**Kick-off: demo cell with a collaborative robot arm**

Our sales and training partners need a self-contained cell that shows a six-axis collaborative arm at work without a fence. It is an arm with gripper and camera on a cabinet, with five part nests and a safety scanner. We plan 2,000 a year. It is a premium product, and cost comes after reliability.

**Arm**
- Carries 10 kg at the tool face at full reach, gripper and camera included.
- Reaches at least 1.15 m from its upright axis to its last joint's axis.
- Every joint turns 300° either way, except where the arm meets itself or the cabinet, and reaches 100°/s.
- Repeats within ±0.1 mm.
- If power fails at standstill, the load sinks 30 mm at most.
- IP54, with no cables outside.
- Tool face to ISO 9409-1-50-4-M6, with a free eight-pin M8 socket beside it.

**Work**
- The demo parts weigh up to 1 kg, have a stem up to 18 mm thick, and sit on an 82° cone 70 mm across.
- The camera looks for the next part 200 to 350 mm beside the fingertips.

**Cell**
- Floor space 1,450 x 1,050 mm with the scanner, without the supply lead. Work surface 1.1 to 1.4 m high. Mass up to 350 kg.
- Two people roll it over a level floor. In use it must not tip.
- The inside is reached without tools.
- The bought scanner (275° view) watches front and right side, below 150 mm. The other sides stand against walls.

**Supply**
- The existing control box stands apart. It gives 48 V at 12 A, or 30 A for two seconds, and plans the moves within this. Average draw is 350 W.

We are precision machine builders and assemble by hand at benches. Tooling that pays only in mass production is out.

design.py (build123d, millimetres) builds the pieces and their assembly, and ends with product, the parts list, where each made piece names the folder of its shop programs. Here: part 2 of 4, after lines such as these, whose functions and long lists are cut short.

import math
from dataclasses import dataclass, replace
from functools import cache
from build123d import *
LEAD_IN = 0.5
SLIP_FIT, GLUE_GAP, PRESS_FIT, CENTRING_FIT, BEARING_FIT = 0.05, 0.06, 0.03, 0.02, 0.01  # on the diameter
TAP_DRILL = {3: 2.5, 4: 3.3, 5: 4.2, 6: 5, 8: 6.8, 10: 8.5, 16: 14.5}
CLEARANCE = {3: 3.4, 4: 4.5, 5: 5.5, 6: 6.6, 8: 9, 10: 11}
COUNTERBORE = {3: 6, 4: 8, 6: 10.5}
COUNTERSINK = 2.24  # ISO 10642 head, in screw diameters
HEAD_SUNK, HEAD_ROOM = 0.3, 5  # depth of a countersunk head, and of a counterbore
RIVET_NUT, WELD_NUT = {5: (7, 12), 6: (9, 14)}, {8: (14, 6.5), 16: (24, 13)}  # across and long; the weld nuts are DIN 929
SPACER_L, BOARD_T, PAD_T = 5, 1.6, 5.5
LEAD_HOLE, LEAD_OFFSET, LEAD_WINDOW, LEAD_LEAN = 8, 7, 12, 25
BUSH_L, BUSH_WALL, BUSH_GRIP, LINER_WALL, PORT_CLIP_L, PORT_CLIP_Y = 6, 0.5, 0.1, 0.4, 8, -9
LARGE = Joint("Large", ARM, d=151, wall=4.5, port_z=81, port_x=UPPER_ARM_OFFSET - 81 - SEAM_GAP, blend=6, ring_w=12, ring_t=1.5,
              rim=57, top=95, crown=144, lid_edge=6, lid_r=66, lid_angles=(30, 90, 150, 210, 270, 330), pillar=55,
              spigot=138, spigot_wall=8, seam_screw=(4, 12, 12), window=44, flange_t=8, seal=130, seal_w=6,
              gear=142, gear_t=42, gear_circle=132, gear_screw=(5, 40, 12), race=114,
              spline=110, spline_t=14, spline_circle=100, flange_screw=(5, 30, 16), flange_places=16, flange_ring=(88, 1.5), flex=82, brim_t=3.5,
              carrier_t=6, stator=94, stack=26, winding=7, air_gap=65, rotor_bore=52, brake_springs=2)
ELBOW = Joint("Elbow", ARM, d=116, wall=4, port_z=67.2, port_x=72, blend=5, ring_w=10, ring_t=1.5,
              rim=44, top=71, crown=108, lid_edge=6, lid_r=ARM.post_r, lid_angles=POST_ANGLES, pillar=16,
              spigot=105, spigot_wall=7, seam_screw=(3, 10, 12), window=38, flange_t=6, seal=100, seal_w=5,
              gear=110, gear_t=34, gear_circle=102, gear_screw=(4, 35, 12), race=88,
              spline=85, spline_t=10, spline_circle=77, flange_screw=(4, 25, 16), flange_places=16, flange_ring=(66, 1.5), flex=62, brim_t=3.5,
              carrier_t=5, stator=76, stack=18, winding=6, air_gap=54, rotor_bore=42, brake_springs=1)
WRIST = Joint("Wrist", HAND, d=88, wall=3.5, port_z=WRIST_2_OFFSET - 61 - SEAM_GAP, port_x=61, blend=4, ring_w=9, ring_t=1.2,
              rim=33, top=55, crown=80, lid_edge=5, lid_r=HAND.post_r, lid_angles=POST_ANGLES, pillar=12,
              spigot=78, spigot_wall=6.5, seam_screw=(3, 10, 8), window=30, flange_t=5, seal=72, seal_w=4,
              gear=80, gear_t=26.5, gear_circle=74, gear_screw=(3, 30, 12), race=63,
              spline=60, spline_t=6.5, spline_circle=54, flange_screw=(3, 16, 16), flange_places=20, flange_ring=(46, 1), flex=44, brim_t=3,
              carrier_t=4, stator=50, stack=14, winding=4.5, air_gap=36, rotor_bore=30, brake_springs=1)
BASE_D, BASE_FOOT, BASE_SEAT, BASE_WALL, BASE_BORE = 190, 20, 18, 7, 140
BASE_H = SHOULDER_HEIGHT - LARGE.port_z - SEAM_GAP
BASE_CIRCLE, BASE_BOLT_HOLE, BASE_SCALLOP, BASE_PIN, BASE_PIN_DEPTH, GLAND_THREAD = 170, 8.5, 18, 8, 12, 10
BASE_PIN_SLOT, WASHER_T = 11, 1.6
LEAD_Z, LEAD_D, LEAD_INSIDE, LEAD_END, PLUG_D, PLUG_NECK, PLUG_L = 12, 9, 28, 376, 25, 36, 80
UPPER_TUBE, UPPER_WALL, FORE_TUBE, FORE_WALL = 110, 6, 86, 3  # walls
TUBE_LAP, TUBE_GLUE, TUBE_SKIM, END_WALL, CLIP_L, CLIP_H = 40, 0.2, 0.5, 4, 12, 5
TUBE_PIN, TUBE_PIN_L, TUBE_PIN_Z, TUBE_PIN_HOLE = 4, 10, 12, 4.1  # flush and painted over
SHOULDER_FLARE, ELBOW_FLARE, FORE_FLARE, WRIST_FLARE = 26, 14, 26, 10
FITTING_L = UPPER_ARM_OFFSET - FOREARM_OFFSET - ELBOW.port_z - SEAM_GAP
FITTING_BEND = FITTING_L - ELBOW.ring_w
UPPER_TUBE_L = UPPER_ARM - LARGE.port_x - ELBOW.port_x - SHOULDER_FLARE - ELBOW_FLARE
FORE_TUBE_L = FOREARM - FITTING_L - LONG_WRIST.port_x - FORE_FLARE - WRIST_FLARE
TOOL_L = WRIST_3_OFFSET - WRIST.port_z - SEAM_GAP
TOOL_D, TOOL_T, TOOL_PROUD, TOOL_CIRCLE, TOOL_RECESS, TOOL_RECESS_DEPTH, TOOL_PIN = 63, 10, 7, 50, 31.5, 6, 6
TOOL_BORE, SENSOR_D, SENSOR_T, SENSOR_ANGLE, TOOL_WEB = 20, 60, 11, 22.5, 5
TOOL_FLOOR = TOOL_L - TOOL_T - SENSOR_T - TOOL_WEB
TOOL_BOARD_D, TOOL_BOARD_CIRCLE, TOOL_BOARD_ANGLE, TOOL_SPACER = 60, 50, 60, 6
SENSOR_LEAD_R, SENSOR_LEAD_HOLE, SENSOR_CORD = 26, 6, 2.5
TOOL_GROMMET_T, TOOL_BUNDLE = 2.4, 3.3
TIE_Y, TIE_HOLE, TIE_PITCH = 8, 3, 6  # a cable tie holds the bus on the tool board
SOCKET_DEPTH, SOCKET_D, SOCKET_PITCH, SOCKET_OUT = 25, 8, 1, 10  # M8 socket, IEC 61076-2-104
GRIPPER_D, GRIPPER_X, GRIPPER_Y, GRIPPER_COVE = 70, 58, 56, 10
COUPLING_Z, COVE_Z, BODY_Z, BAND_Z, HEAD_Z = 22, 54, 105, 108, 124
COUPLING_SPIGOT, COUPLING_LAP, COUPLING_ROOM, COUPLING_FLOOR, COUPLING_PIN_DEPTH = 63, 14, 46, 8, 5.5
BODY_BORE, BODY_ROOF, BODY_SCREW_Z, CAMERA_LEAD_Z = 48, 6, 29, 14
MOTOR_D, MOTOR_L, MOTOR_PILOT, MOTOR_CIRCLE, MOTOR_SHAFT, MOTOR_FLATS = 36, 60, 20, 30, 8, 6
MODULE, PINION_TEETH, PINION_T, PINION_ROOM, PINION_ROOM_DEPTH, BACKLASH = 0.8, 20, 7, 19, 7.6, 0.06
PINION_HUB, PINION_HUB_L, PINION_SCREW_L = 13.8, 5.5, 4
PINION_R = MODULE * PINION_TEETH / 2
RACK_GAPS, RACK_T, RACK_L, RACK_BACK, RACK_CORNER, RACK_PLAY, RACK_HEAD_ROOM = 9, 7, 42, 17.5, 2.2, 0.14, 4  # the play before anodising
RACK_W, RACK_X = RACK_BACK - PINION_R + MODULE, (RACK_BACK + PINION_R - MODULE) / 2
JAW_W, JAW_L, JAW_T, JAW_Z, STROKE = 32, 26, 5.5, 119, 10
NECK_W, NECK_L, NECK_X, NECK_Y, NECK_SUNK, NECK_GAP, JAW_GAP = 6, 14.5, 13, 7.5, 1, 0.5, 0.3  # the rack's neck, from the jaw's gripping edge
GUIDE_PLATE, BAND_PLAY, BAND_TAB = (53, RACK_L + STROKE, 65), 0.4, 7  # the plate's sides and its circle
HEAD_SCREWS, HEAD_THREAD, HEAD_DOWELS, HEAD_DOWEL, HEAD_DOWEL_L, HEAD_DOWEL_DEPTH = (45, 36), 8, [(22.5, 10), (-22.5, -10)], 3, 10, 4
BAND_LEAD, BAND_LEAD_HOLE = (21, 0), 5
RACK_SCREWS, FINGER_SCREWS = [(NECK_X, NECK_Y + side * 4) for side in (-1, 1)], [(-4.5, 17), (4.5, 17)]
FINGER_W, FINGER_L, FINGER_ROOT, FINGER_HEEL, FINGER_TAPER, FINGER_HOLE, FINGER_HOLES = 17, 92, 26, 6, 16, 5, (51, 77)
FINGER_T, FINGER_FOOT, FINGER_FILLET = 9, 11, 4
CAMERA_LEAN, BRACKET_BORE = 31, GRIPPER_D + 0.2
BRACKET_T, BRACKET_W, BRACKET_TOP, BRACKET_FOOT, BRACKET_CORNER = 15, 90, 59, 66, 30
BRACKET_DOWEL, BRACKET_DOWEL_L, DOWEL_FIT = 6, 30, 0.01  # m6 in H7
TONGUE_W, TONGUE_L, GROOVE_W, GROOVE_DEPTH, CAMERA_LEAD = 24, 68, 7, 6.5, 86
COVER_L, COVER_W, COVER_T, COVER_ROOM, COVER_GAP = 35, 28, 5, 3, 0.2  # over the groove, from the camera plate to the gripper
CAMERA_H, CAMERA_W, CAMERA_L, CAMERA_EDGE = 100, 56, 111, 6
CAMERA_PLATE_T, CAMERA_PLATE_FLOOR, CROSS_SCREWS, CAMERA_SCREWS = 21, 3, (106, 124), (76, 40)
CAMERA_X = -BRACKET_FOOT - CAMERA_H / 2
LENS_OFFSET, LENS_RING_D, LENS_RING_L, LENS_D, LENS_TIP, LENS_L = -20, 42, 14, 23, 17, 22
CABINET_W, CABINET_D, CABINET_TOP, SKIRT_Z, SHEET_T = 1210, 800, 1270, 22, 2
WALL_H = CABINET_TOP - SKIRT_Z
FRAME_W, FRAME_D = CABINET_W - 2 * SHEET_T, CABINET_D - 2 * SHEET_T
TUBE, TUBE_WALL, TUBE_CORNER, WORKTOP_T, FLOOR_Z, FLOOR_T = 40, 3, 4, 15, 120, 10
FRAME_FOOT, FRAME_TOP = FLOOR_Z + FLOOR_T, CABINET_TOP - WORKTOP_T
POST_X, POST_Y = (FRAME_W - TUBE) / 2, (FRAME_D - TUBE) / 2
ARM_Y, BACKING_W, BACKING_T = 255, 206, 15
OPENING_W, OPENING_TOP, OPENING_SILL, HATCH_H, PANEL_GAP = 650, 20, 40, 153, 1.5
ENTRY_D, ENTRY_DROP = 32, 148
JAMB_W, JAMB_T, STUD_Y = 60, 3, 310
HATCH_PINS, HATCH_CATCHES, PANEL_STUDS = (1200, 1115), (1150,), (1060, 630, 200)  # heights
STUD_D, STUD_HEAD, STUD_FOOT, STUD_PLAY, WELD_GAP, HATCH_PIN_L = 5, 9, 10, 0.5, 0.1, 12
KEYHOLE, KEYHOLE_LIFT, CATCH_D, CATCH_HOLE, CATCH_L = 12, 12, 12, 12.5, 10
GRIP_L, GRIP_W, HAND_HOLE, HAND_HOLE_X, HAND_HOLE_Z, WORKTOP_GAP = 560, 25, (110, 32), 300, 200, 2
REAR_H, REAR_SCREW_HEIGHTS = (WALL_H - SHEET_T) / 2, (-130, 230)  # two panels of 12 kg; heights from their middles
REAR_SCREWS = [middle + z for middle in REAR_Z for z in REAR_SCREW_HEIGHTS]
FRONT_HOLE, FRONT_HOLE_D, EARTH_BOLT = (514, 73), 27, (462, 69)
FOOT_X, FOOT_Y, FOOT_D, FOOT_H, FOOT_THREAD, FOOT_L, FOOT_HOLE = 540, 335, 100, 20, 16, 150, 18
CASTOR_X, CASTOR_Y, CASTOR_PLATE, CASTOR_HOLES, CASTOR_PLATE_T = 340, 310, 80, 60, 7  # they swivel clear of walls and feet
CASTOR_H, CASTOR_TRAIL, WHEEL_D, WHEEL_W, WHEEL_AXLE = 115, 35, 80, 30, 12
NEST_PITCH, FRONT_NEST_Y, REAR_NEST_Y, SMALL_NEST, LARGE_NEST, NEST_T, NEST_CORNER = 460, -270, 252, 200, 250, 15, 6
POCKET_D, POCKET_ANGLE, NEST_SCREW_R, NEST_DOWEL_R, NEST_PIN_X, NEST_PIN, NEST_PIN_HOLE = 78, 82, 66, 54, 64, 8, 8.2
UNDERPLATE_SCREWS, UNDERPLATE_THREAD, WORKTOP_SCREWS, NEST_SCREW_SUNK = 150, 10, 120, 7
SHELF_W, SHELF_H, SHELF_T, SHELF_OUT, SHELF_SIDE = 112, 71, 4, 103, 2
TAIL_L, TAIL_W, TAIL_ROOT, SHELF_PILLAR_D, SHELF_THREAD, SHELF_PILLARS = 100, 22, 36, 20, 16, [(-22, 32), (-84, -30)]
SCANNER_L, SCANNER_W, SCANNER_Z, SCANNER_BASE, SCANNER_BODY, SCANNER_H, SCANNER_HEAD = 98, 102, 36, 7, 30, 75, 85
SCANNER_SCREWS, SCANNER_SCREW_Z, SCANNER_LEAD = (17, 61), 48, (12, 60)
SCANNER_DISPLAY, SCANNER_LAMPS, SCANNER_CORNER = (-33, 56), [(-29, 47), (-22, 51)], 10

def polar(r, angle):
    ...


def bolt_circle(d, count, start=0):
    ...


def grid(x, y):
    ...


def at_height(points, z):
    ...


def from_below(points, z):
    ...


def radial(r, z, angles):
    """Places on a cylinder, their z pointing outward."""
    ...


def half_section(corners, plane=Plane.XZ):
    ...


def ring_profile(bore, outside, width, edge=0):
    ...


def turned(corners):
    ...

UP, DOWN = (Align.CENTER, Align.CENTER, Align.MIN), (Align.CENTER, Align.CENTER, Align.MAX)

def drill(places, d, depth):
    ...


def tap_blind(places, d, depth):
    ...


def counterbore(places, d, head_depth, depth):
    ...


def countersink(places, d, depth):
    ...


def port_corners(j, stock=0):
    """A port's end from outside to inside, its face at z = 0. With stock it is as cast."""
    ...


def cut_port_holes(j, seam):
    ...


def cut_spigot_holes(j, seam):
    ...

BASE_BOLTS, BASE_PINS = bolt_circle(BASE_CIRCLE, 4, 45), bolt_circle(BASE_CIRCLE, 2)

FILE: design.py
GLAND_PLACE = radial(BASE_D / 2, LEAD_Z, [90])[0]


@cache
def base_casting(stock=0):
    r, neck, ledge = BASE_D / 2, BASE_H - LARGE.ring_w, LARGE.spigot / 2 - 2
    port = [(c[0], c[1] + BASE_H, *c[2:]) for c in port_corners(LARGE, stock)]
    with BuildPart() as room:
        revolve(half_section([(0, -stock), (BASE_BORE / 2, -stock), (BASE_BORE / 2, BASE_FOOT + 2), (r - BASE_WALL - 2, BASE_FOOT + 6, 2),
                              (LARGE.d / 2 - BASE_WALL + 2, neck - 8), (ledge, neck - 4), (ledge, BASE_H + stock), (0, BASE_H + stock)]), Axis.Z)
        with Locations(*at_height(BASE_BOLTS, BASE_FOOT)):  # bosses behind the bolt scallops
            Cylinder(BASE_SCALLOP / 2 + 5, BASE_H, align=UP, mode=Mode.SUBTRACT)
    with BuildPart() as casting:
        revolve(half_section([(0, -stock), (r, -stock), (r, BASE_FOOT), *port, (0, port[-1][1])]), Axis.Z)
        add(room.part, mode=Mode.SUBTRACT)
    return casting.part


def base_pin_slot():
    with BuildSketch() as slot:
        with Locations(BASE_PINS[1]):
            SlotOverall(BASE_PIN_SLOT, BASE_PIN + SLIP_FIT / 2)
    return slot.sketch


def make_base():
    with BuildPart() as piece:
        add(base_casting())
        with BuildSketch(Plane.XY.offset(BASE_SEAT)):
            with PolarLocations((BASE_CIRCLE + BASE_SCALLOP) / 2, 4, 45):
                SlotCenterToCenter(BASE_SCALLOP, BASE_SCALLOP)
        extrude(amount=BASE_H, mode=Mode.SUBTRACT)
        drill(from_below(BASE_BOLTS, 0), BASE_BOLT_HOLE, BASE_FOOT)
        drill(from_below(BASE_PINS[:1], 0), BASE_PIN, BASE_PIN_DEPTH)
        extrude(base_pin_slot(), BASE_PIN_DEPTH, mode=Mode.SUBTRACT)
        drill([GLAND_PLACE], 16, GLAND_THREAD)
        drill([GLAND_PLACE], TAP_DRILL[16], (BASE_D - BASE_BORE) / 2 + 2)
        cut_port_holes(LARGE, Pos(0, 0, BASE_H))
    return piece.part


def tube_end_profile(j, tube, wall, flare):
    """Spigot, collar on the port's face, a hollow flare down to the tube, and the lap that is bonded into it."""
    spigot, cup, lap = (j.spigot - SLIP_FIT) / 2, j.spigot / 2 - j.spigot_wall, (tube - TUBE_GLUE) / 2 - wall + TUBE_SKIM
    foot, bore, drop = 0.5 - j.ring_w, tube / 2 - wall - END_WALL, (j.d - tube) / 2
    radius = round(0.6 * (drop ** 2 + (flare - 3) ** 2) / drop)
    return [(cup, foot, LEAD_IN), (spigot, foot, LEAD_IN), (spigot, 0), (j.d / 2, 0), (j.d / 2, 3), (tube / 2, flare, 0, radius), (lap, flare),
            (lap, flare + TUBE_LAP, 1), (bore, flare + TUBE_LAP, LEAD_IN), (bore, flare - 6), (cup, 0)]


def tube_pin_places(tube, *heights):
    """Two solid pins, pressed in wet with the epoxy, clock each end to its tube, seal their holes, and hold if the glue fails."""
    return [place for z in heights for place in radial(tube / 2, z, [0, 180])]


def tube_end(j, tube, wall, flare):
    with BuildPart() as piece:
        revolve(half_section(tube_end_profile(j, tube, wall, flare)), Axis.Z)
        cut_spigot_holes(j, Pos())
        drill(tube_pin_places(tube, flare + TUBE_PIN_Z), TUBE_PIN_HOLE, wall + END_WALL + 1)
    return piece.part


def arm_tube_profile(tube, wall, length):
    bore, seat, depth = tube / 2 - wall, tube / 2 - wall + TUBE_SKIM, TUBE_LAP + 1
    return [(seat, 0, LEAD_IN), (tube / 2, 0), (tube / 2, length), (seat, length, LEAD_IN), (seat, length - depth), (bore, length - depth - 1), (bore, depth + 1), (seat, depth)]


def arm_tube(tube, wall, length):
    with BuildPart() as piece:
        revolve(half_section(arm_tube_profile(tube, wall, length)), Axis.Z)
        drill(tube_pin_places(tube, TUBE_PIN_Z, length - TUBE_PIN_Z), TUBE_PIN, wall + 1)
    return piece.part


def clip_place(j, tube, wall, flare):
    return Pos(0, tube / 2 - wall - END_WALL - CLIP_H, flare + CLIP_L)


def port_clip_place(j):
    """Over the cable window: it keeps the next joint's twist and pull from the plug, and the wires from the window's edge."""
    r = j.d / 2 - j.wall - CLIP_H
    return Rot(0, 0, math.degrees(math.asin(PORT_CLIP_Y / r)) - 90) * Pos(0, r, j.window_top + PORT_CLIP_L / 2)


def cable_clip(place, bundle, length=CLIP_L):
    """Its eye lies at the origin, and its foot on the bore of a tube end or housing."""
    off_axis = math.hypot(place.position.X, place.position.Y)
    with BuildPart() as piece:
        with BuildSketch():
            with Locations((0, -off_axis)):
                Circle(off_axis + CLIP_H)
                Circle(off_axis + CLIP_H - 1.5, mode=Mode.SUBTRACT)
            Rectangle(1.5 * CLIP_L, 3 * CLIP_H, mode=Mode.INTERSECT)
            Circle(bundle / 2 + 1.5)
            Rectangle(bundle, CLIP_H - 1, align=(Align.CENTER, Align.MIN))
            Circle(bundle / 2, mode=Mode.SUBTRACT)
            Rectangle(bundle / 4, CLIP_H, align=(Align.CENTER, Align.MAX), mode=Mode.SUBTRACT)
        extrude(amount=length / 2, both=True)
    return piece.part


SHOULDER_END, ELBOW_END = (LARGE, UPPER_TUBE, UPPER_WALL, SHOULDER_FLARE), (ELBOW, UPPER_TUBE, UPPER_WALL, ELBOW_FLARE)
FOREARM_END, WRIST_END = (ELBOW, FORE_TUBE, FORE_WALL, FORE_FLARE), (WRIST, FORE_TUBE, FORE_WALL, WRIST_FLARE)
FITTING_PORTS = Pos(0, 0, FITTING_L) * Rot(0, 0, 180), Pos(FITTING_L, 0, 0) * Rot(0, 90, 0)
FITTING_AXIS = Axis((FITTING_BEND, 0, FITTING_BEND), (0, -1, 0))


def make_shoulder_tube_end(): return tube_end(*SHOULDER_END)
def make_elbow_tube_end(): return tube_end(*ELBOW_END)
def make_forearm_tube_end(): return tube_end(*FOREARM_END)
def make_wrist_tube_end(): return tube_end(*WRIST_END)
def make_upper_arm_tube(): return arm_tube(UPPER_TUBE, UPPER_WALL, UPPER_TUBE_L)
def make_forearm_tube(): return arm_tube(FORE_TUBE, FORE_WALL, FORE_TUBE_L)


@cache
def fitting_casting(stock=0):
    """A quarter bend; the elbow's axis and the forearm's meet at its origin."""
    j, ledge = ELBOW, ELBOW.spigot / 2 - 2
    with BuildPart() as casting:
        with BuildSketch(Plane.XY.offset(FITTING_BEND)):
            Circle(j.d / 2)
            Circle(ledge, mode=Mode.SUBTRACT)
        revolve(axis=FITTING_AXIS, revolution_arc=90)
        corners = port_corners(j, stock) + [(ledge, -j.ring_w)] if stock else port_corners(j)[1:-1]
        for port in FITTING_PORTS:
            revolve(half_section(corners, Plane(port * Rot(90, 0, 0))), Axis(port))
    return casting.part


def make_elbow_fitting():
    with BuildPart() as piece:
        add(fitting_casting())
        for port in FITTING_PORTS:
            cut_port_holes(ELBOW, port)
    return piece.part


# ======== Tool end

TOOL_BOLTS, SENSOR_BOLTS = bolt_circle(TOOL_CIRCLE, 4, 45), bolt_circle(TOOL_CIRCLE, 4, SENSOR_ANGLE)
TOOL_BOARD_SCREWS = bolt_circle(TOOL_BOARD_CIRCLE, 4, TOOL_BOARD_ANGLE)
SOCKET_PLACE = radial(WRIST.d / 2, -SOCKET_DEPTH, [0])[0]


def tool_housing_profile():
    front, web = TOOL_PROUD - TOOL_L, -TOOL_FLOOR - TOOL_WEB
    return [(TOOL_BORE / 2, web), (SENSOR_D / 2, web), (SENSOR_D / 2, web - 3, LEAD_IN), (TOOL_D / 2 + 0.5, web - 3), (TOOL_D / 2 + 0.5, front),
            (WRIST.d / 2, front, 2), *port_corners(WRIST), (WRIST.spigot / 2 - 2, -TOOL_FLOOR), (TOOL_BORE / 2, -TOOL_FLOOR, LEAD_IN)]


def make_tool_housing():
    with BuildPart() as piece:
        revolve(half_section(tool_housing_profile()), Axis.Z)
        cut_port_holes(WRIST, Pos())
        drill(at_height(SENSOR_BOLTS, -TOOL_FLOOR), CLEARANCE[4], TOOL_WEB)
        drill(at_height(TOOL_BOARD_SCREWS, -TOOL_FLOOR), 3, TOOL_WEB)
        drill([Pos(-SENSOR_LEAD_R, 0, -TOOL_FLOOR)], SENSOR_LEAD_HOLE, TOOL_WEB)
        drill([SOCKET_PLACE], SOCKET_D, 9)
    return piece.part


def tool_flange_profile():
    return [(TOOL_BORE / 2, -TOOL_T, LEAD_IN), (TOOL_D / 2, -TOOL_T, LEAD_IN), (TOOL_D / 2, 0, LEAD_IN), (TOOL_RECESS / 2, 0, LEAD_IN),
            (TOOL_RECESS / 2, -TOOL_RECESS_DEPTH), (TOOL_BORE / 2, -TOOL_RECESS_DEPTH, LEAD_IN)]


def make_tool_flange():
    with BuildPart() as piece:
        revolve(half_section(tool_flange_profile()), Axis.Z)
        drill(at_height(TOOL_BOLTS, 0), 6, TOOL_T)
        drill([Pos(TOOL_CIRCLE / 2, 0, 0)], TOOL_PIN, TOOL_T)
        counterbore(at_height(SENSOR_BOLTS, 0), 4, HEAD_ROOM, TOOL_T)
    return piece.part


def make_tool_board():
    with BuildPart() as piece:
        with BuildSketch():
            Circle(TOOL_BOARD_D / 2)
            with Locations((-SENSOR_LEAD_R - SENSOR_LEAD_HOLE, 0)):
                SlotCenterToCenter(2 * SENSOR_LEAD_HOLE, SENSOR_LEAD_HOLE, mode=Mode.SUBTRACT)
        extrude(amount=BOARD_T)
        drill(at_height(TOOL_BOARD_SCREWS, BOARD_T), 3.2, BOARD_T)
        drill([Pos(side * TIE_PITCH / 2, TIE_Y, BOARD_T) for side in (-1, 1)], TIE_HOLE, BOARD_T)
    return piece.part


def make_force_sensor():
    with BuildPart() as piece:
        revolve(half_section(ring_profile(TOOL_BORE - 3, SENSOR_D - SLIP_FIT, SENSOR_T, LEAD_IN)), Axis.Z)
        with BuildSketch(Plane.XY.offset(SENSOR_T - 1)):  # pilot for the tool flange
            Circle((TOOL_BORE - SLIP_FIT) / 2)
            Circle((TOOL_BORE - 3) / 2, mode=Mode.SUBTRACT)
        extrude(amount=3.5)
        drill(at_height(SENSOR_BOLTS + [(x, -y) for x, y in SENSOR_BOLTS], SENSOR_T), 4, SENSOR_T)
    return piece.part


def make_tool_grommet():
    """It closes the flange's bore round the wires; the coupling's pilot squeezes its brim."""
    eye, brim = TOOL_BUNDLE / 2, TOOL_RECESS / 2 - 1.5
    return turned([(eye, -1.4), (TOOL_BORE / 2, -1.4, LEAD_IN), (TOOL_BORE / 2, 0), (brim, 0), (brim, TOOL_GROMMET_T), (eye, TOOL_GROMMET_T)])


def make_tool_socket():
    r = SOCKET_D / 2
    return turned([(0, -7), (r, -7), (r, 0), (r + 2, 0), (r + 2, 2.5, LEAD_IN), (r, 2.5), (r, SOCKET_OUT, LEAD_IN), (r - 1, SOCKET_OUT), (r - 1, 4), (0, 4)])


# ======== Gripper

MOTOR_BOLTS = bolt_circle(MOTOR_CIRCLE, 4, 45)
BODY_SCREWS, BRACKET_SCREWS = radial(GRIPPER_D / 2, BODY_SCREW_Z, [0, 180]), radial(GRIPPER_D / 2, BODY_SCREW_Z, [90, 270])
BRACKET_SEAT, BRACKET_DOWEL_PLACE = Pos(0, 0, BODY_SCREW_Z) * Rot(0, -CAMERA_LEAN, 0), radial(BRACKET_TOP, 0, [0])[0]
JAW_ON_RACK = Pos(0, STROKE / 2, JAW_Z - BAND_Z)


def coupling_profile():
    pilot, spigot, top = (TOOL_RECESS - SLIP_FIT) / 2, (COUPLING_SPIGOT - SLIP_FIT) / 2, COUPLING_Z + COUPLING_LAP - 0.5
    return [(TOOL_BORE / 2, -4, LEAD_IN), (pilot, -4, LEAD_IN), (pilot, 0), (TOOL_D / 2, 0), (TOOL_D / 2, 5), (GRIPPER_D / 2, COUPLING_Z - 5),
            (GRIPPER_D / 2, COUPLING_Z), (spigot, COUPLING_Z), (spigot, top, LEAD_IN), (COUPLING_ROOM / 2, top), (COUPLING_ROOM / 2, COUPLING_FLOOR),
            (TOOL_BORE / 2, COUPLING_FLOOR, 1)]


def make_gripper_coupling():
    wall = (GRIPPER_D - COUPLING_ROOM) / 2 + 1
    with BuildPart() as piece:
        revolve(half_section(coupling_profile()), Axis.Z)
        counterbore(at_height(TOOL_BOLTS, COUPLING_Z + COUPLING_LAP), 6, COUPLING_Z + COUPLING_LAP - COUPLING_FLOOR, COUPLING_Z + COUPLING_LAP)
        drill(from_below([(TOOL_CIRCLE / 2, 0)], 0), TOOL_PIN, COUPLING_PIN_DEPTH)
        drill(BODY_SCREWS, 3, wall)
        drill(BRACKET_SCREWS, 4, wall)
        drill(radial(GRIPPER_D / 2, CAMERA_LEAD_Z, [180]), GROOVE_W, wall)
    return piece.part


def gripper_body_profile():
    lap, roof = COUPLING_Z + COUPLING_LAP, BODY_Z - BODY_ROOF
    return [(MOTOR_PILOT / 2, roof), (BODY_BORE / 2, roof), (BODY_BORE / 2, lap, 1), (COUPLING_SPIGOT / 2, lap), (COUPLING_SPIGOT / 2, COUPLING_Z, LEAD_IN),
            (GRIPPER_D / 2, COUPLING_Z, LEAD_IN), (GRIPPER_D / 2, BODY_Z), (MOTOR_PILOT / 2, BODY_Z)]


def make_gripper_body():
    with BuildPart() as piece:
        revolve(half_section(gripper_body_profile()), Axis.Z)
        for plane, width in ((Plane.XZ, GRIPPER_X), (Plane.YZ, GRIPPER_Y)):  # four flats that run out in a cove
            with BuildSketch(plane):
                with Locations(*[(side * (width / 2 + GRIPPER_COVE), BODY_Z) for side in (-1, 1)]):
                    SlotCenterToCenter(2 * (BODY_Z - COVE_Z), 2 * GRIPPER_COVE, rotation=90)
            extrude(amount=GRIPPER_D / 2, both=True, mode=Mode.SUBTRACT)
        countersink(at_height(MOTOR_BOLTS, BODY_Z), 3, BODY_ROOF)
        countersink(BODY_SCREWS, 3, 5)
        drill(BRACKET_SCREWS, CLEARANCE[4], 5)
        tap_blind(at_height(grid(*HEAD_SCREWS), BODY_Z), 3, HEAD_THREAD)
        drill(at_height([BAND_LEAD], BODY_Z), BAND_LEAD_HOLE, BODY_ROOF)
        drill(at_height(HEAD_DOWELS, BODY_Z), HEAD_DOWEL, HEAD_DOWEL_DEPTH)
        drill([BRACKET_SEAT * BRACKET_DOWEL_PLACE], BRACKET_DOWEL, BRACKET_DOWEL_L + BRACKET_DOWEL)
    return piece.part


def squared_circle(x, y, d):
    with BuildSketch() as outline:
        Circle(d / 2)
        Rectangle(x, y, mode=Mode.INTERSECT)
    return outline.sketch


def guide_plate_outline(play=0):
    """Notched for the tab that carries the light band's leads."""
    with BuildSketch() as outline:
        add(squared_circle(*(size + play for size in GUIDE_PLATE)))
        with Locations((BAND_LEAD[0] + BAND_TAB / 2, 0)):
            SlotCenterToCenter(BAND_TAB, BAND_TAB - play, mode=Mode.SUBTRACT)
    return outline.sketch


def make_gripper_guide_plate():
    """The racks slide on it, and the head's screws clamp it in place of the light band."""
    thickness = BAND_Z - BODY_Z
    with BuildPart() as piece:
        extrude(guide_plate_outline(), thickness)
        drill(at_height([(0, 0)], thickness), PINION_ROOM, thickness)
        drill(at_height(grid(*HEAD_SCREWS) + HEAD_DOWELS, thickness), CLEARANCE[3], thickness)
    return piece.part


def make_light_band():
    with BuildPart() as piece:
        extrude(squared_circle(GRIPPER_X, GRIPPER_Y, GRIPPER_D), BAND_Z - BODY_Z)
        extrude(guide_plate_outline(BAND_PLAY), BAND_Z - BODY_Z, mode=Mode.SUBTRACT)
    return piece.part


def rack_channel():
    with BuildSketch() as outline:
        with Locations((RACK_X, 0)):
            RectangleRounded(RACK_W + RACK_PLAY, RACK_L + STROKE, RACK_CORNER)
    return outline.sketch


def neck_slot():
    with BuildSketch() as outline:
        with Locations((NECK_X, NECK_Y + STROKE / 2)):
            RectangleRounded(NECK_W + 2 * NECK_GAP, NECK_L + STROKE + 2 * NECK_GAP, RACK_CORNER)
    return outline.sketch


JAW_GROOVE = 2 * NECK_X + NECK_W + 2 * NECK_GAP + 0.2


def make_gripper_head():
    """A cap with a closed, greased channel for each rack, which guides it over its whole length."""
    height, floor = HEAD_Z - BAND_Z, JAW_Z - JAW_GAP - BAND_Z
    with BuildPart() as piece:
        extrude(squared_circle(GRIPPER_X, GRIPPER_Y, GRIPPER_D), height)
        with Locations((0, 0, floor)):
            Box(JAW_GROOVE, GRIPPER_D, height, align=UP, mode=Mode.SUBTRACT)
        for turn in (0, 180):
            extrude(Rot(0, 0, turn) * rack_channel(), RACK_T + RACK_PLAY, mode=Mode.SUBTRACT)
            extrude(Rot(0, 0, turn) * neck_slot(), floor, mode=Mode.SUBTRACT)
        drill(from_below([(0, 0)], 0), PINION_ROOM, PINION_ROOM_DEPTH)
        drill(from_below(HEAD_DOWELS, 0), HEAD_DOWEL + SLIP_FIT, HEAD_DOWEL_DEPTH)
        counterbore(at_height(grid(*HEAD_SCREWS), height), 3, HEAD_ROOM, height)
    return piece.part


def make_gripper_jaw():
    """A rebate locates it on the rack's neck."""
    with BuildPart() as piece:
        with Locations((0, JAW_L / 2, 0)):
            Box(JAW_W, JAW_L, JAW_T, align=UP)
        with Locations((NECK_X, JAW_L / 2, 0)):
            Box(NECK_W, JAW_L, NECK_SUNK, align=UP, mode=Mode.SUBTRACT)
        drill(at_height(RACK_SCREWS, JAW_T), 3, JAW_T)
        drill(at_height(FINGER_SCREWS, JAW_T), 4, JAW_T)
    return piece.part


def rack_outline():
    with BuildSketch() as outline:
        with Locations((RACK_X, 0)):
            RectangleRounded(RACK_W, RACK_L, RACK_CORNER)
    return outline.sketch


def neck_outline():
    with BuildSketch() as outline:
        with Locations((NECK_X, NECK_Y + STROKE / 2)):
            RectangleRounded(NECK_W, NECK_L, RACK_CORNER - NECK_GAP)
    return outline.sketch


RACK_H, NECK_SCREWS = JAW_Z + NECK_SUNK - BAND_Z, [(x, y + STROKE / 2) for x, y in RACK_SCREWS]


def make_gripper_rack():
    """A slide with its teeth cut in; its pitch line lies on x = PINION_R, with a gap at y = 0."""
    pitch, slope = math.pi * MODULE, math.tan(math.radians(20))
    half, tip, root = (pitch / 2 + BACKLASH) / 2, PINION_R - MODULE, PINION_R + 1.25 * MODULE
    with BuildPart() as piece:
        with BuildSketch():
            add(rack_outline())
            with GridLocations(0, pitch, 1, RACK_GAPS):
                Polygon((tip, -half - MODULE * slope), (root, -half + 1.25 * MODULE * slope), (root, half - 1.25 * MODULE * slope),
                        (tip, half + MODULE * slope), align=None, mode=Mode.SUBTRACT)
        extrude(amount=RACK_T)
        extrude(neck_outline(), RACK_H)
        counterbore(from_below(NECK_SCREWS, 0), 3, RACK_HEAD_ROOM, RACK_H)
    return piece.part


def shaft_section(play=0):
    with BuildSketch() as section:
        Circle((MOTOR_SHAFT - play) / 2)
        Rectangle(MOTOR_FLATS - play, 2 * MOTOR_SHAFT, mode=Mode.INTERSECT)
    return section.sketch


def pinion_screw_place(r):
    return radial(r, -PINION_HUB_L / 2, [0])[0]


def make_gripper_pinion():
    """Two flats carry the torque over teeth and hub; a set screw holds it down on their shoulder."""
    base, root, tip = PINION_R * math.cos(math.radians(20)), PINION_R - 1.25 * MODULE, PINION_R + MODULE
    involute = lambda r: math.degrees(math.tan(math.acos(base / r)) - math.acos(base / r))
    half = 90 / PINION_TEETH - math.degrees(BACKLASH / 2 / PINION_R) + involute(PINION_R)
    flank = [polar(r, half - involute(r)) for r in (base, PINION_R, tip)]
    with BuildSketch() as tooth:
        with BuildLine():
            Polyline((root - 0.5, 0), polar(root - 0.1, half + 1.5), flank[0])
            ThreePointArc(*flank)
            Line(flank[-1], (tip, 0))
            mirror(about=Plane.XZ)
        make_face()
    with BuildPart() as piece:
        with BuildSketch():
            Circle(root)
            with PolarLocations(0, PINION_TEETH):
                add(tooth.sketch)
        extrude(amount=PINION_T)
        Cylinder(PINION_HUB / 2, PINION_HUB_L, align=DOWN, rotation=(0, 0, 180))
        extrude(shaft_section(), PINION_T, both=True, mode=Mode.SUBTRACT)
        drill([pinion_screw_place(PINION_HUB / 2)], 3, PINION_HUB / 2)
    return piece.part

def finger_outline():
    side = [(FINGER_ROOT / 2, 0), (FINGER_ROOT / 2, FINGER_HEEL), (FINGER_W / 2, FINGER_TAPER), (FINGER_W / 2, FINGER_L)]
    return side + [(-x, z) for x, z in reversed(side)]


def make_gripper_finger():
    """The foot is thicker than the blade and blends into it, for the bending of every grip."""
    with BuildPart() as piece:
        with BuildSketch(Plane.XZ):
            Polygon(*finger_outline(), align=None)
            with Locations(*[(0, z) for z in FINGER_HOLES]):
                Circle(FINGER_HOLE / 2, mode=Mode.SUBTRACT)
        extrude(amount=-JAW_L)
        with BuildSketch(Plane.YZ):
            with Locations((FINGER_T, FINGER_FOOT)):
                RectangleRounded(JAW_L, FINGER_L, FINGER_FILLET, align=Align.MIN)
        extrude(amount=FINGER_ROOT, both=True, mode=Mode.SUBTRACT)
        drill(at_height(FINGER_SCREWS, FINGER_FOOT), CLEARANCE[4], FINGER_FOOT)
    return piece.part


def make_gripper_motor():
    with BuildPart() as piece:
        Cylinder(MOTOR_D / 2, MOTOR_L, align=DOWN)
        Cylinder((MOTOR_PILOT - SLIP_FIT) / 2, 3, align=UP)
        chamfer(piece.edges().sort_by(Axis.Z)[-1], LEAD_IN)
        drill([Pos(0, 0, 3)], MOTOR_SHAFT + 0.1, 13)
        drill(at_height(MOTOR_BOLTS, 0), 3, 6)
    return piece.part


def make_gripper_motor_shaft():
    shoulder = 10 + BAND_Z - PINION_HUB_L - BODY_Z + BODY_ROOF
    with BuildPart() as piece:
        Cylinder((MOTOR_SHAFT - CENTRING_FIT) / 2, shoulder, align=UP)
        extrude(shaft_section(CENTRING_FIT), shoulder + PINION_HUB_L + PINION_T)
        chamfer(piece.edges().group_by(Axis.Z)[-1], 0.3)
    return piece.part


# ======== Camera

TONGUE_SCREWS = [Pos(-x, 0, 0) * radial(TONGUE_W / 2, 0, [90])[0] for x in CROSS_SCREWS]


def bracket_outline():
    with BuildSketch() as outline:
        with Locations(((BRACKET_TOP - BRACKET_FOOT) / 2 + 2.5, 0)):
            RectangleRounded(BRACKET_TOP + BRACKET_FOOT - 5, BRACKET_W, BRACKET_CORNER - 4)
        with Locations((-BRACKET_FOOT - TONGUE_L / 2 + 5, 0)):
            Rectangle(TONGUE_L + 10, TONGUE_W - 0.1)
        fillet([v for v in outline.vertices() if abs(v.Y) < TONGUE_W / 2], 5)
    return outline.sketch


def make_camera_bracket():
    """A slanted collar round the gripper's neck, with a tongue for the camera plate. A dowel square to its two screws keeps it from swinging on them."""
    with BuildPart() as piece:
        extrude(bracket_outline(), BRACKET_T / 2, both=True)
        Cylinder(BRACKET_BORE / 2, BRACKET_W, rotation=(0, CAMERA_LEAN, 0), mode=Mode.SUBTRACT)
        with BuildSketch(Plane.XY.offset(BRACKET_T / 2)):  # the camera's wires lie here
            with Locations((-CAMERA_LEAD / 2 - 2, 0)):
                SlotCenterToCenter(CAMERA_LEAD + 4, GROOVE_W)
        extrude(amount=-GROOVE_DEPTH, mode=Mode.SUBTRACT)
        counterbore(radial(BRACKET_W / 2, 0, [90, 270]), 4, HEAD_ROOM, 12)
        tap_blind(TONGUE_SCREWS, 4, TONGUE_W / 2)
        drill([BRACKET_DOWEL_PLACE], BRACKET_DOWEL, BRACKET_DOWEL_L)
    return piece.part


def make_camera_wire_cover():
    """Bedded in silicone over the bracket's groove; its end also closes the gap between tongue and camera."""
    with BuildPart() as piece:
        with Locations((COVER_GAP - BRACKET_FOOT, 0, BRACKET_T / 2)):
            Box(COVER_L, COVER_W, COVER_T, align=(Align.MIN, Align.CENTER, Align.MIN))
        with Locations((-BRACKET_FOOT, 0, BRACKET_T / 2)):
            Box(3 * COVER_L, GROOVE_W, COVER_ROOM, align=UP, mode=Mode.SUBTRACT)
        Cylinder(BRACKET_BORE / 2, BRACKET_W, rotation=(0, CAMERA_LEAN, 0), mode=Mode.SUBTRACT)
    return piece.part


def make_bracket_dowel():
    r = (BRACKET_DOWEL + DOWEL_FIT) / 2
    return turned([(0, -BRACKET_DOWEL_L), (r, -BRACKET_DOWEL_L, 0.8), (r, 0, 0.3), (TAP_DRILL[4] / 2, 0), (TAP_DRILL[4] / 2, -10), (0, -10)])


def cross_screw_places():
    return [Pos(-x - CAMERA_X, 0, CAMERA_PLATE_FLOOR + BRACKET_T / 2) * radial(CAMERA_W / 2, 0, [90])[0] for x in CROSS_SCREWS]


def make_camera_plate():
    with BuildPart() as piece:
        with BuildSketch():
            RectangleRounded(CAMERA_H, CAMERA_W, 2)
        extrude(amount=CAMERA_PLATE_T)
        with Locations((0, 0, CAMERA_PLATE_FLOOR)):
            Box(CAMERA_H, TONGUE_W, CAMERA_PLATE_T, align=UP, mode=Mode.SUBTRACT)
        counterbore(cross_screw_places(), 4, HEAD_ROOM, CAMERA_W / 2)
        counterbore(from_below(grid(*CAMERA_SCREWS), 0), 4, HEAD_ROOM, CAMERA_PLATE_T)
    return piece.part


def make_camera():
    with BuildPart() as piece:
        Box(CAMERA_H, CAMERA_W, CAMERA_L, align=UP)
        chamfer(piece.edges().filter_by(Axis.Z), CAMERA_EDGE)
        fillet(piece.edges().group_by(Axis.Z)[-1], 2)
        with Locations((LENS_OFFSET, 0, CAMERA_L)):
            Cylinder(LENS_D / 2, LENS_RING_L, align=UP)
        with Locations((LENS_OFFSET, 0, CAMERA_L + LENS_RING_L)):
            Cone(LENS_D / 2, LENS_TIP / 2, LENS_L, align=UP)
        drill([Pos(LENS_OFFSET, 0, CAMERA_L + LENS_RING_L + LENS_L)], LENS_TIP - 4, 2)
        drill(from_below(grid(*CAMERA_SCREWS), 0), 4, 11)
    return piece.part


def make_lens_ring():
    r = LENS_RING_D / 2
    return turned([(LENS_D / 2, 0), (r - 3, 0), (r - 3, 5), (r, 5, 1), (r, LENS_RING_L, 2), (LENS_D / 2, LENS_RING_L)])


# ======== Cabinet

def frame_tube(length):
    with BuildPart() as piece:
        with BuildSketch():
            RectangleRounded(TUBE, TUBE, TUBE_CORNER)
            RectangleRounded(TUBE - 2 * TUBE_WALL, TUBE - 2 * TUBE_WALL, TUBE_CORNER - TUBE_WALL, mode=Mode.SUBTRACT)
        extrude(amount=length / 2, both=True)
    return piece.part


POST_L, LONG_RAIL_L, SHORT_RAIL_L = FRAME_TOP - FRAME_FOOT, FRAME_W - 2 * TUBE, FRAME_D - 2 * TUBE
POST_Z, WALL_Z = (FRAME_TOP + FRAME_FOOT) / 2, (CABINET_TOP + SKIRT_Z) / 2
WORKTOP_SCREW_Y = [y + side * WORKTOP_SCREWS / 2 for y in (FRONT_NEST_Y, REAR_NEST_Y) for side in (-1, 1)]
POST_HOLES, BEARER_HOLES = [z - POST_Z for z in REAR_SCREWS], [-y for y in WORKTOP_SCREW_Y]
SMALL_NESTS = [(x, FRONT_NEST_Y) for x in (-NEST_PITCH, 0, NEST_PITCH)]
LARGE_NESTS = [(x, REAR_NEST_Y) for x in (-NEST_PITCH, NEST_PITCH)]
UNDERPLATE_BOLTS = grid(UNDERPLATE_SCREWS, UNDERPLATE_SCREWS)[::3]
NEST_SCREWS, NEST_DOWELS = bolt_circle(2 * NEST_SCREW_R, 3, 30), bolt_circle(2 * NEST_DOWEL_R, 2, 48)
CASTOR_BOLTS = [(x + u, y + v) for x, y in grid(2 * CASTOR_X, 2 * CASTOR_Y) for u, v in grid(CASTOR_HOLES, CASTOR_HOLES)]
FEET = grid(2 * FOOT_X, 2 * FOOT_Y)
SHELF = Pos(CABINET_W / 2, -CABINET_D / 2, SKIRT_Z - SHELF_T) * Rot(0, 0, -45) * Pos(0, -32, 0)
SHELF_BOLTS = [tuple((SHELF * Pos(x, y)).position)[:2] for x, y in SHELF_PILLARS]
HATCH_Z = CABINET_TOP - OPENING_TOP - HATCH_H / 2
OPENING_H = WALL_H - OPENING_TOP - OPENING_SILL
PANEL_H = OPENING_H - HATCH_H
PANEL_Z = SKIRT_Z + OPENING_SILL + PANEL_H / 2
JAMB_Y = POST_Y - TUBE / 2 - JAMB_W / 2


def tube_holes(stations):
    return [radial(TUBE / 2, z, [90])[0] for z in stations]


def drilled_tube(length, d, stations):
    """With holes for rivet nuts."""
    with BuildPart() as piece:
        add(frame_tube(length))
        drill(tube_holes(stations), RIVET_NUT[d][0], TUBE_WALL)
    return piece.part


def plate(width, height, thickness, *holes):
    """A flat rectangle about its middle; holes are pairs of a diameter and its points."""
    with BuildPart() as piece:
        Box(width, height, thickness, align=UP)
        for d, points in holes:
            drill(at_height(points, thickness), d, thickness)
    return piece.part


def stud_points(heights, middle=0):
    return [(side * STUD_Y, z - middle) for z in heights for side in (-1, 1)]


def make_front_post(): return frame_tube(POST_L)
def make_rear_post(): return drilled_tube(POST_L, 5, POST_HOLES)
def make_long_rail(): return frame_tube(LONG_RAIL_L)
def make_short_rail(): return frame_tube(SHORT_RAIL_L)
def make_worktop_bearer(): return drilled_tube(SHORT_RAIL_L, 6, BEARER_HOLES)
def make_backing_plate(): return plate(BACKING_W, BACKING_W, BACKING_T, (8, BASE_BOLTS))
def make_floor_plate(): return plate(FRAME_W, FRAME_D, FLOOR_T, (8, CASTOR_BOLTS), (FOOT_HOLE, FEET))
def make_left_wall(): return plate(FRAME_D, WALL_H, SHEET_T)


def cut_keyholes(points, thickness, upward):
    """Each point is the middle of a 5 mm neck that lies at the closed end of its slot."""
    sense, play = 1 if upward else -1, (CLEARANCE[6] - STUD_D) / 2
    with BuildSketch() as keyholes:
        with Locations(*[(x, y + sense * (KEYHOLE_LIFT + play) / 2) for x, y in points]):
            SlotCenterToCenter(KEYHOLE_LIFT - play, CLEARANCE[6], rotation=90)
        with Locations(*[(x, y + sense * KEYHOLE_LIFT) for x, y in points]):
            Circle(KEYHOLE / 2)
    extrude(keyholes.sketch, thickness, mode=Mode.SUBTRACT)


def make_jamb():
    def up(heights, lift=0):
        return [(STUD_Y - JAMB_Y, z + lift - POST_Z) for z in heights]

    with BuildPart() as piece:
        add(plate(JAMB_W, POST_L - 2 * TUBE, JAMB_T, (CLEARANCE[6], up(HATCH_PINS, (CLEARANCE[6] - STUD_D) / 2)), (CATCH_HOLE, up(HATCH_CATCHES))))
        cut_keyholes(up(PANEL_STUDS), JAMB_T, True)
    return piece.part


PANEL_W, PANEL_TOP = OPENING_W - 2 * PANEL_GAP, PANEL_H / 2 - PANEL_GAP


def side_panel_face():
    """The flat of the side panel, with a relief at each end of its grip."""
    with BuildSketch() as face:
        Rectangle(PANEL_W, 2 * PANEL_TOP)
        with Locations((0, PANEL_TOP)):
            Rectangle(GRIP_L, 4 * SHEET_T, mode=Mode.SUBTRACT)
            with GridLocations(GRIP_L + SHEET_T, 0, 2, 1):
                Rectangle(SHEET_T, 6 * SHEET_T, mode=Mode.SUBTRACT)
        with Locations(*stud_points(PANEL_STUDS, PANEL_Z)):
            Circle((STUD_FOOT + WELD_GAP) / 2, mode=Mode.SUBTRACT)
    return face.sketch


def make_side_panel():
    """It hangs in the jambs' keyholes, and the hatch above locks it there. With the hatch off it lifts out by its folded top edge."""
    with BuildPart() as piece:
        extrude(side_panel_face(), SHEET_T)
        with BuildSketch(Plane.XZ.offset(2 * SHEET_T - PANEL_TOP)):
            Rectangle(GRIP_L, SHEET_T, align=(Align.CENTER, Align.MIN))
        revolve(axis=Axis((0, PANEL_TOP - 2 * SHEET_T, -SHEET_T), (-1, 0, 0)), revolution_arc=90)
        with Locations((0, PANEL_TOP - SHEET_T / 2, -SHEET_T)):
            Box(GRIP_L, SHEET_T, GRIP_W, align=DOWN)
    return piece.part


def make_front_wall():
    return plate(CABINET_W, WALL_H, SHEET_T, (FRONT_HOLE_D, [(FRONT_HOLE[0], FRONT_HOLE[1] - WALL_Z)]), (CLEARANCE[8], [(EARTH_BOLT[0], EARTH_BOLT[1] - WALL_Z)]))


def make_rear_wall():
    """It hangs on its slackened screws, and lifts off by its hand holes; the upper one goes first."""
    with BuildPart() as piece:
        with BuildSketch():
            Rectangle(CABINET_W, REAR_H)
            with Locations((-HAND_HOLE_X, HAND_HOLE_Z), (HAND_HOLE_X, HAND_HOLE_Z)):
                SlotOverall(*HAND_HOLE, mode=Mode.SUBTRACT)
        extrude(amount=SHEET_T)
        cut_keyholes([(side * POST_X, z) for z in REAR_SCREW_HEIGHTS for side in (-1, 1)], SHEET_T, False)
    return piece.part


def make_hatch():
    """It sits on four pins, two magnetic catches hold it, and a finger in the grommeted hole pulls it off."""
    return plate(PANEL_W, HATCH_H - 2 * PANEL_GAP, SHEET_T, (STUD_D + WELD_GAP, stud_points(HATCH_PINS, HATCH_Z)), (ENTRY_D, [(0, CABINET_TOP - ENTRY_DROP - HATCH_Z)]))


def make_right_wall():
    with BuildPart() as piece:
        with BuildSketch():
            Rectangle(FRAME_D, WALL_H)
            with Locations((0, (OPENING_SILL - OPENING_TOP) / 2)):
                RectangleRounded(OPENING_W, OPENING_H, 2, mode=Mode.SUBTRACT)
        extrude(amount=SHEET_T)
    return piece.part


WORKTOP_BOLTS = [(x, y) for x in (-NEST_PITCH, NEST_PITCH) for y in WORKTOP_SCREW_Y]
WORKTOP_THREADS = [(x + u, y + v) for x, y in SMALL_NESTS + LARGE_NESTS for u, v in UNDERPLATE_BOLTS]


def make_worktop():
    with BuildPart() as piece:
        Box(FRAME_W - 2 * WORKTOP_GAP, FRAME_D - 2 * WORKTOP_GAP, WORKTOP_T, align=UP)
        countersink(at_height(WORKTOP_BOLTS, WORKTOP_T), 6, WORKTOP_T)
        drill(at_height(WORKTOP_THREADS, WORKTOP_T), 6, WORKTOP_T)
        drill(at_height([(x, y + ARM_Y) for x, y in BASE_BOLTS], WORKTOP_T), CLEARANCE[8], WORKTOP_T)
        drill(at_height([(x, y + ARM_Y) for x, y in BASE_PINS], WORKTOP_T), BASE_PIN, WORKTOP_T)
    return piece.part


def underplate(size):
    with BuildPart() as piece:
        with BuildSketch():
            RectangleRounded(size, size, NEST_CORNER)
        extrude(amount=NEST_T)
        countersink(at_height(UNDERPLATE_BOLTS, NEST_T), 6, NEST_T)
        tap_blind(at_height(NEST_SCREWS, NEST_T), 4, UNDERPLATE_THREAD)
        drill(at_height(NEST_DOWELS, NEST_T), 4, UNDERPLATE_THREAD + 1)
        drill([Pos(NEST_PIN_X, 0, NEST_T)], NEST_PIN, UNDERPLATE_THREAD - 1)
    return piece.part


def nest(size):
    with BuildPart() as piece:
        with BuildSketch():
            RectangleRounded(size, size, NEST_CORNER)
        extrude(amount=NEST_T)
        chamfer(piece.edges().group_by(Axis.Z)[-1], 1)
        Cone(POCKET_D / 2 - NEST_T * math.tan(math.radians(POCKET_ANGLE / 2)), POCKET_D / 2, NEST_T, align=UP, mode=Mode.SUBTRACT)
        counterbore(at_height(NEST_SCREWS, NEST_T), 4, NEST_SCREW_SUNK, NEST_T)
        drill(at_height(NEST_DOWELS, NEST_T), 4.1, NEST_T)
        drill([Pos(x, 0, NEST_T) for x in (POCKET_D / 2, NEST_PIN_X)], NEST_PIN_HOLE, NEST_T)
    return piece.part


def make_small_underplate(): return underplate(SMALL_NEST)
def make_large_underplate(): return underplate(LARGE_NEST)
def make_small_nest(): return nest(SMALL_NEST)
def make_large_nest(): return nest(LARGE_NEST)


def scanner_screw_places(width):
    return [Pos(x, 0, SCANNER_SCREW_Z) * p for p in radial(width / 2, 0, [90, 270]) for x in SCANNER_SCREWS]


def tail_outline():
    side = SHELF_W / 2 - 3 * SHELF_T
    with BuildSketch() as outline:
        Polygon((SHELF_SIDE, -side), (SHELF_SIDE, side), (-TAIL_ROOT, side), (-TAIL_L, TAIL_W - side), (-TAIL_L, -side), align=None)
    return outline.sketch


def make_scanner_shelf():
    """A channel out of the cabinet's corner, with a tail under the floor."""
    with BuildPart() as piece:
        with BuildSketch(Plane.YZ.offset(SHELF_SIDE)) as channel:
            Rectangle(SHELF_W, SHELF_H, align=(Align.CENTER, Align.MIN))
            with Locations((0, SHELF_T)):
                Rectangle(SHELF_W - 2 * SHELF_T, SHELF_H, align=(Align.CENTER, Align.MIN), mode=Mode.SUBTRACT)
            fillet(channel.vertices().group_by(Axis.Y)[1], SHELF_T)
            fillet(channel.vertices().group_by(Axis.Y)[0], 2 * SHELF_T)
        extrude(amount=SHELF_OUT - SHELF_SIDE)
        fillet(piece.edges().filter_by(Axis.Y).group_by(Axis.Z)[-1], SHELF_T)
        extrude(tail_outline(), SHELF_T)
        drill(at_height(SHELF_PILLARS, SHELF_T), CLEARANCE[8], SHELF_T)
        drill(scanner_screw_places(SHELF_W), CLEARANCE[5], SHELF_T)
        drill([Pos(SCANNER_LEAD[0], 0, SCANNER_LEAD[1]) * radial(SHELF_W / 2, 0, [90])[0]], LEAD_HOLE, SHELF_T)
    return piece.part


def make_shelf_pillar():
    with BuildPart() as piece:
        Cylinder(SHELF_PILLAR_D / 2, FLOOR_Z - SKIRT_Z, align=UP)
        tap_blind(from_below([(0, 0)], 0), 8, SHELF_THREAD)
    return piece.part


def scanner_outline():
    with BuildSketch() as outline:
        with Locations((SHELF_OUT - SCANNER_L / 2, 0)):
            RectangleRounded(SCANNER_L, SCANNER_W, 4)
    return outline.sketch


def make_scanner_base():
    with BuildPart() as piece:
        extrude(Pos(0, 0, SCANNER_Z) * scanner_outline(), SCANNER_BASE)
    return piece.part


def make_scanner_hood():
    deck, top, r = SCANNER_Z + SCANNER_BODY, SCANNER_Z + SCANNER_H, SCANNER_HEAD / 2
    axis = Axis((SHELF_OUT - SCANNER_L / 2 - 3, 0, 0), (0, 0, 1))
    corners = [Pos(SHELF_OUT - SCANNER_L / 2 + x, y, deck) for x, y in grid(SCANNER_L - 2 * SCANNER_CORNER, SCANNER_W - 2 * SCANNER_CORNER)]
    with BuildPart() as piece:
        extrude(Pos(0, 0, SCANNER_Z + SCANNER_BASE) * scanner_outline(), SCANNER_BODY - SCANNER_BASE)
        fillet(piece.edges().group_by(Axis.Z)[-1], 3)
        revolve(half_section([(0, deck), (r - 10, deck), (r - 4, top - 10), (r, top - 10), (r, top, 2), (0, top)], Plane.XZ.shift_origin(axis.position)), axis)
        drill(scanner_screw_places(SCANNER_W), 5, 9)
        with BuildSketch(Plane.YZ.offset(SHELF_OUT)):  # status display and lamps
            with Locations(SCANNER_DISPLAY):
                RectangleRounded(7, 10, 1)
            with Locations(*SCANNER_LAMPS):
                Circle(1.5)
        extrude(amount=-1, mode=Mode.SUBTRACT)
        drill(corners, COUNTERBORE[4], HEAD_ROOM)
        with Locations(*[corner * Pos(0, 0, -HEAD_ROOM) for corner in corners]):  # the hood's own screws
            add(cap_screw(3, 6))
    return piece.part


def make_levelling_foot():
    """Wound down until the wheels are clear of the floor, by a spanner under the skirt or a key from inside."""
    r, top = FOOT_THREAD / 2, FOOT_H + FOOT_L
    with BuildPart() as piece:
        revolve(half_section([(0, 0), (FOOT_D / 2, 0), (FOOT_D / 2, 6, 2), (20, 6), (16, FOOT_H / 2), (r, FOOT_H / 2), (r, top, 1), (0, top)]), Axis.Z)
        with BuildSketch(Plane.XY.offset(FOOT_H / 2)):
            RegularPolygon(1.5 * r, 6, major_radius=False)
        extrude(amount=FOOT_H / 2)
        with BuildSketch(Plane.XY.offset(top)):
            RegularPolygon(r / 2, 6, major_radius=False)
        extrude(amount=-r, mode=Mode.SUBTRACT)
    return piece.part


WHEEL_PLACE = Pos(-WHEEL_W / 2, CASTOR_TRAIL, WHEEL_D / 2 - CASTOR_H) * Rot(0, 90, 0)


def make_castor_fork():
    head, axle_z = 28, WHEEL_PLACE.position.Z
    with BuildPart() as piece:
        with BuildSketch():
            RectangleRounded(CASTOR_PLATE, CASTOR_PLATE, 10)
        extrude(amount=-CASTOR_PLATE_T)
        Cylinder(30, head, align=DOWN)
        with BuildSketch(*[Plane.YZ.offset(side * (WHEEL_W / 2 + 2.5)) for side in (-1, 1)]):
            Polygon((-20, -head), (CASTOR_TRAIL - 10, axle_z - 12), (CASTOR_TRAIL + 14, axle_z - 12), (20, -head), align=None)
        extrude(amount=2, both=True)
        with Locations(WHEEL_PLACE * Pos(0, 0, WHEEL_W / 2)):
            Cylinder(WHEEL_AXLE / 2, WHEEL_W + 12)
        drill(at_height(grid(CASTOR_HOLES, CASTOR_HOLES), 0), CLEARANCE[8], CASTOR_PLATE_T)
    return piece.part


def make_castor_wheel():
    return turned(ring_profile(WHEEL_AXLE, WHEEL_D, WHEEL_W, 2))


def make_entry_grommet():
    r = ENTRY_D / 2
    return turned([(r - 3, -2, 1), (r + 0.8, -2, 0.6), (r + 0.8, 0), (r, 0), (r, SHEET_T), (r + 4, SHEET_T), (r + 4, SHEET_T + 1.5, 1), (r - 3, SHEET_T + 1.5, 1)])


def make_lead_gland():
    with BuildPart() as piece:
        revolve(half_section([(0, -8), (8, -8), (8, 5.5), (10.5, 5.5), (10.5, 25, 3), (0, 25)]), Axis.Z)
        with BuildSketch():
            RegularPolygon(19 / 2, 6, major_radius=False, rotation=30)
        extrude(amount=3.5)
        Hole(LEAD_D / 2)
    return piece.part


def make_lead_plug():
    r, end = PLUG_D / 2, PLUG_NECK + PLUG_L
    return turned([(0, 0), (LEAD_D / 2 + 0.5, 0), (LEAD_D / 2 + 0.5, PLUG_NECK - 10), (8, PLUG_NECK - 10), (8, PLUG_NECK), (r - 0.5, PLUG_NECK, 2),
                   (r - 0.5, end - 26), (r, end - 26), (r, end, 1), (r - 2, end), (r - 2, end - 12), (0, end - 12)])


# ======== Standard parts

HEX_KEY = {3: 2.5, 4: 3, 5: 4, 6: 5, 8: 6}


def socket_screw(d, length, head, top, key):
    with BuildPart() as piece:
        revolve(half_section([(0, -length), (d / 2, -length, d / 10), *head, (0, top)]), Axis.Z)
        with BuildSketch(Plane.XY.offset(top)):
            RegularPolygon(key / 2, 6, major_radius=False)
        extrude(amount=-0.4 * d, mode=Mode.SUBTRACT)
    return piece.part


@cache
def cap_screw(d, length):
    r = {3: 5.5, 4: 7, 5: 8.5, 6: 10, 8: 13}[d] / 2
    return socket_screw(d, length, [(d / 2, 0), (r, 0), (r, d, d / 10)], d, HEX_KEY[d])


@cache
def sunk_screw(d, length):
    return socket_screw(d, length, [(d / 2, (1 - COUNTERSINK) * d / 2), (COUNTERSINK * d / 2, 0)], 0, 0.8 * HEX_KEY[d])


@cache
def button_screw(d, length):
    r = {3: 5.7, 5: 9.5, 8: 14}[d] / 2
    return socket_screw(d, length, [(d / 2, 0), (r, 0), (r, 0.08 * d), (0.42 * d, 0.55 * d, 0, -r)], 0.55 * d, 0.8 * HEX_KEY[d])


@cache
def pin(d, length):
    return turned([(0, 0), (d / 2, 0, d / 10), (d / 2, length, d / 10), (0, length)])


@cache
def threaded_rod(d, length):
    return turned([(0, -length), (d / 2, -length, d / 10), (d / 2, 0, d / 10), (0, 0)])


def make_tube_pin():
    r = (TUBE_PIN + PRESS_FIT) / 2
    return turned([(0, -TUBE_PIN_L), (r, -TUBE_PIN_L, LEAD_IN), (r, 0), (0, 0)])
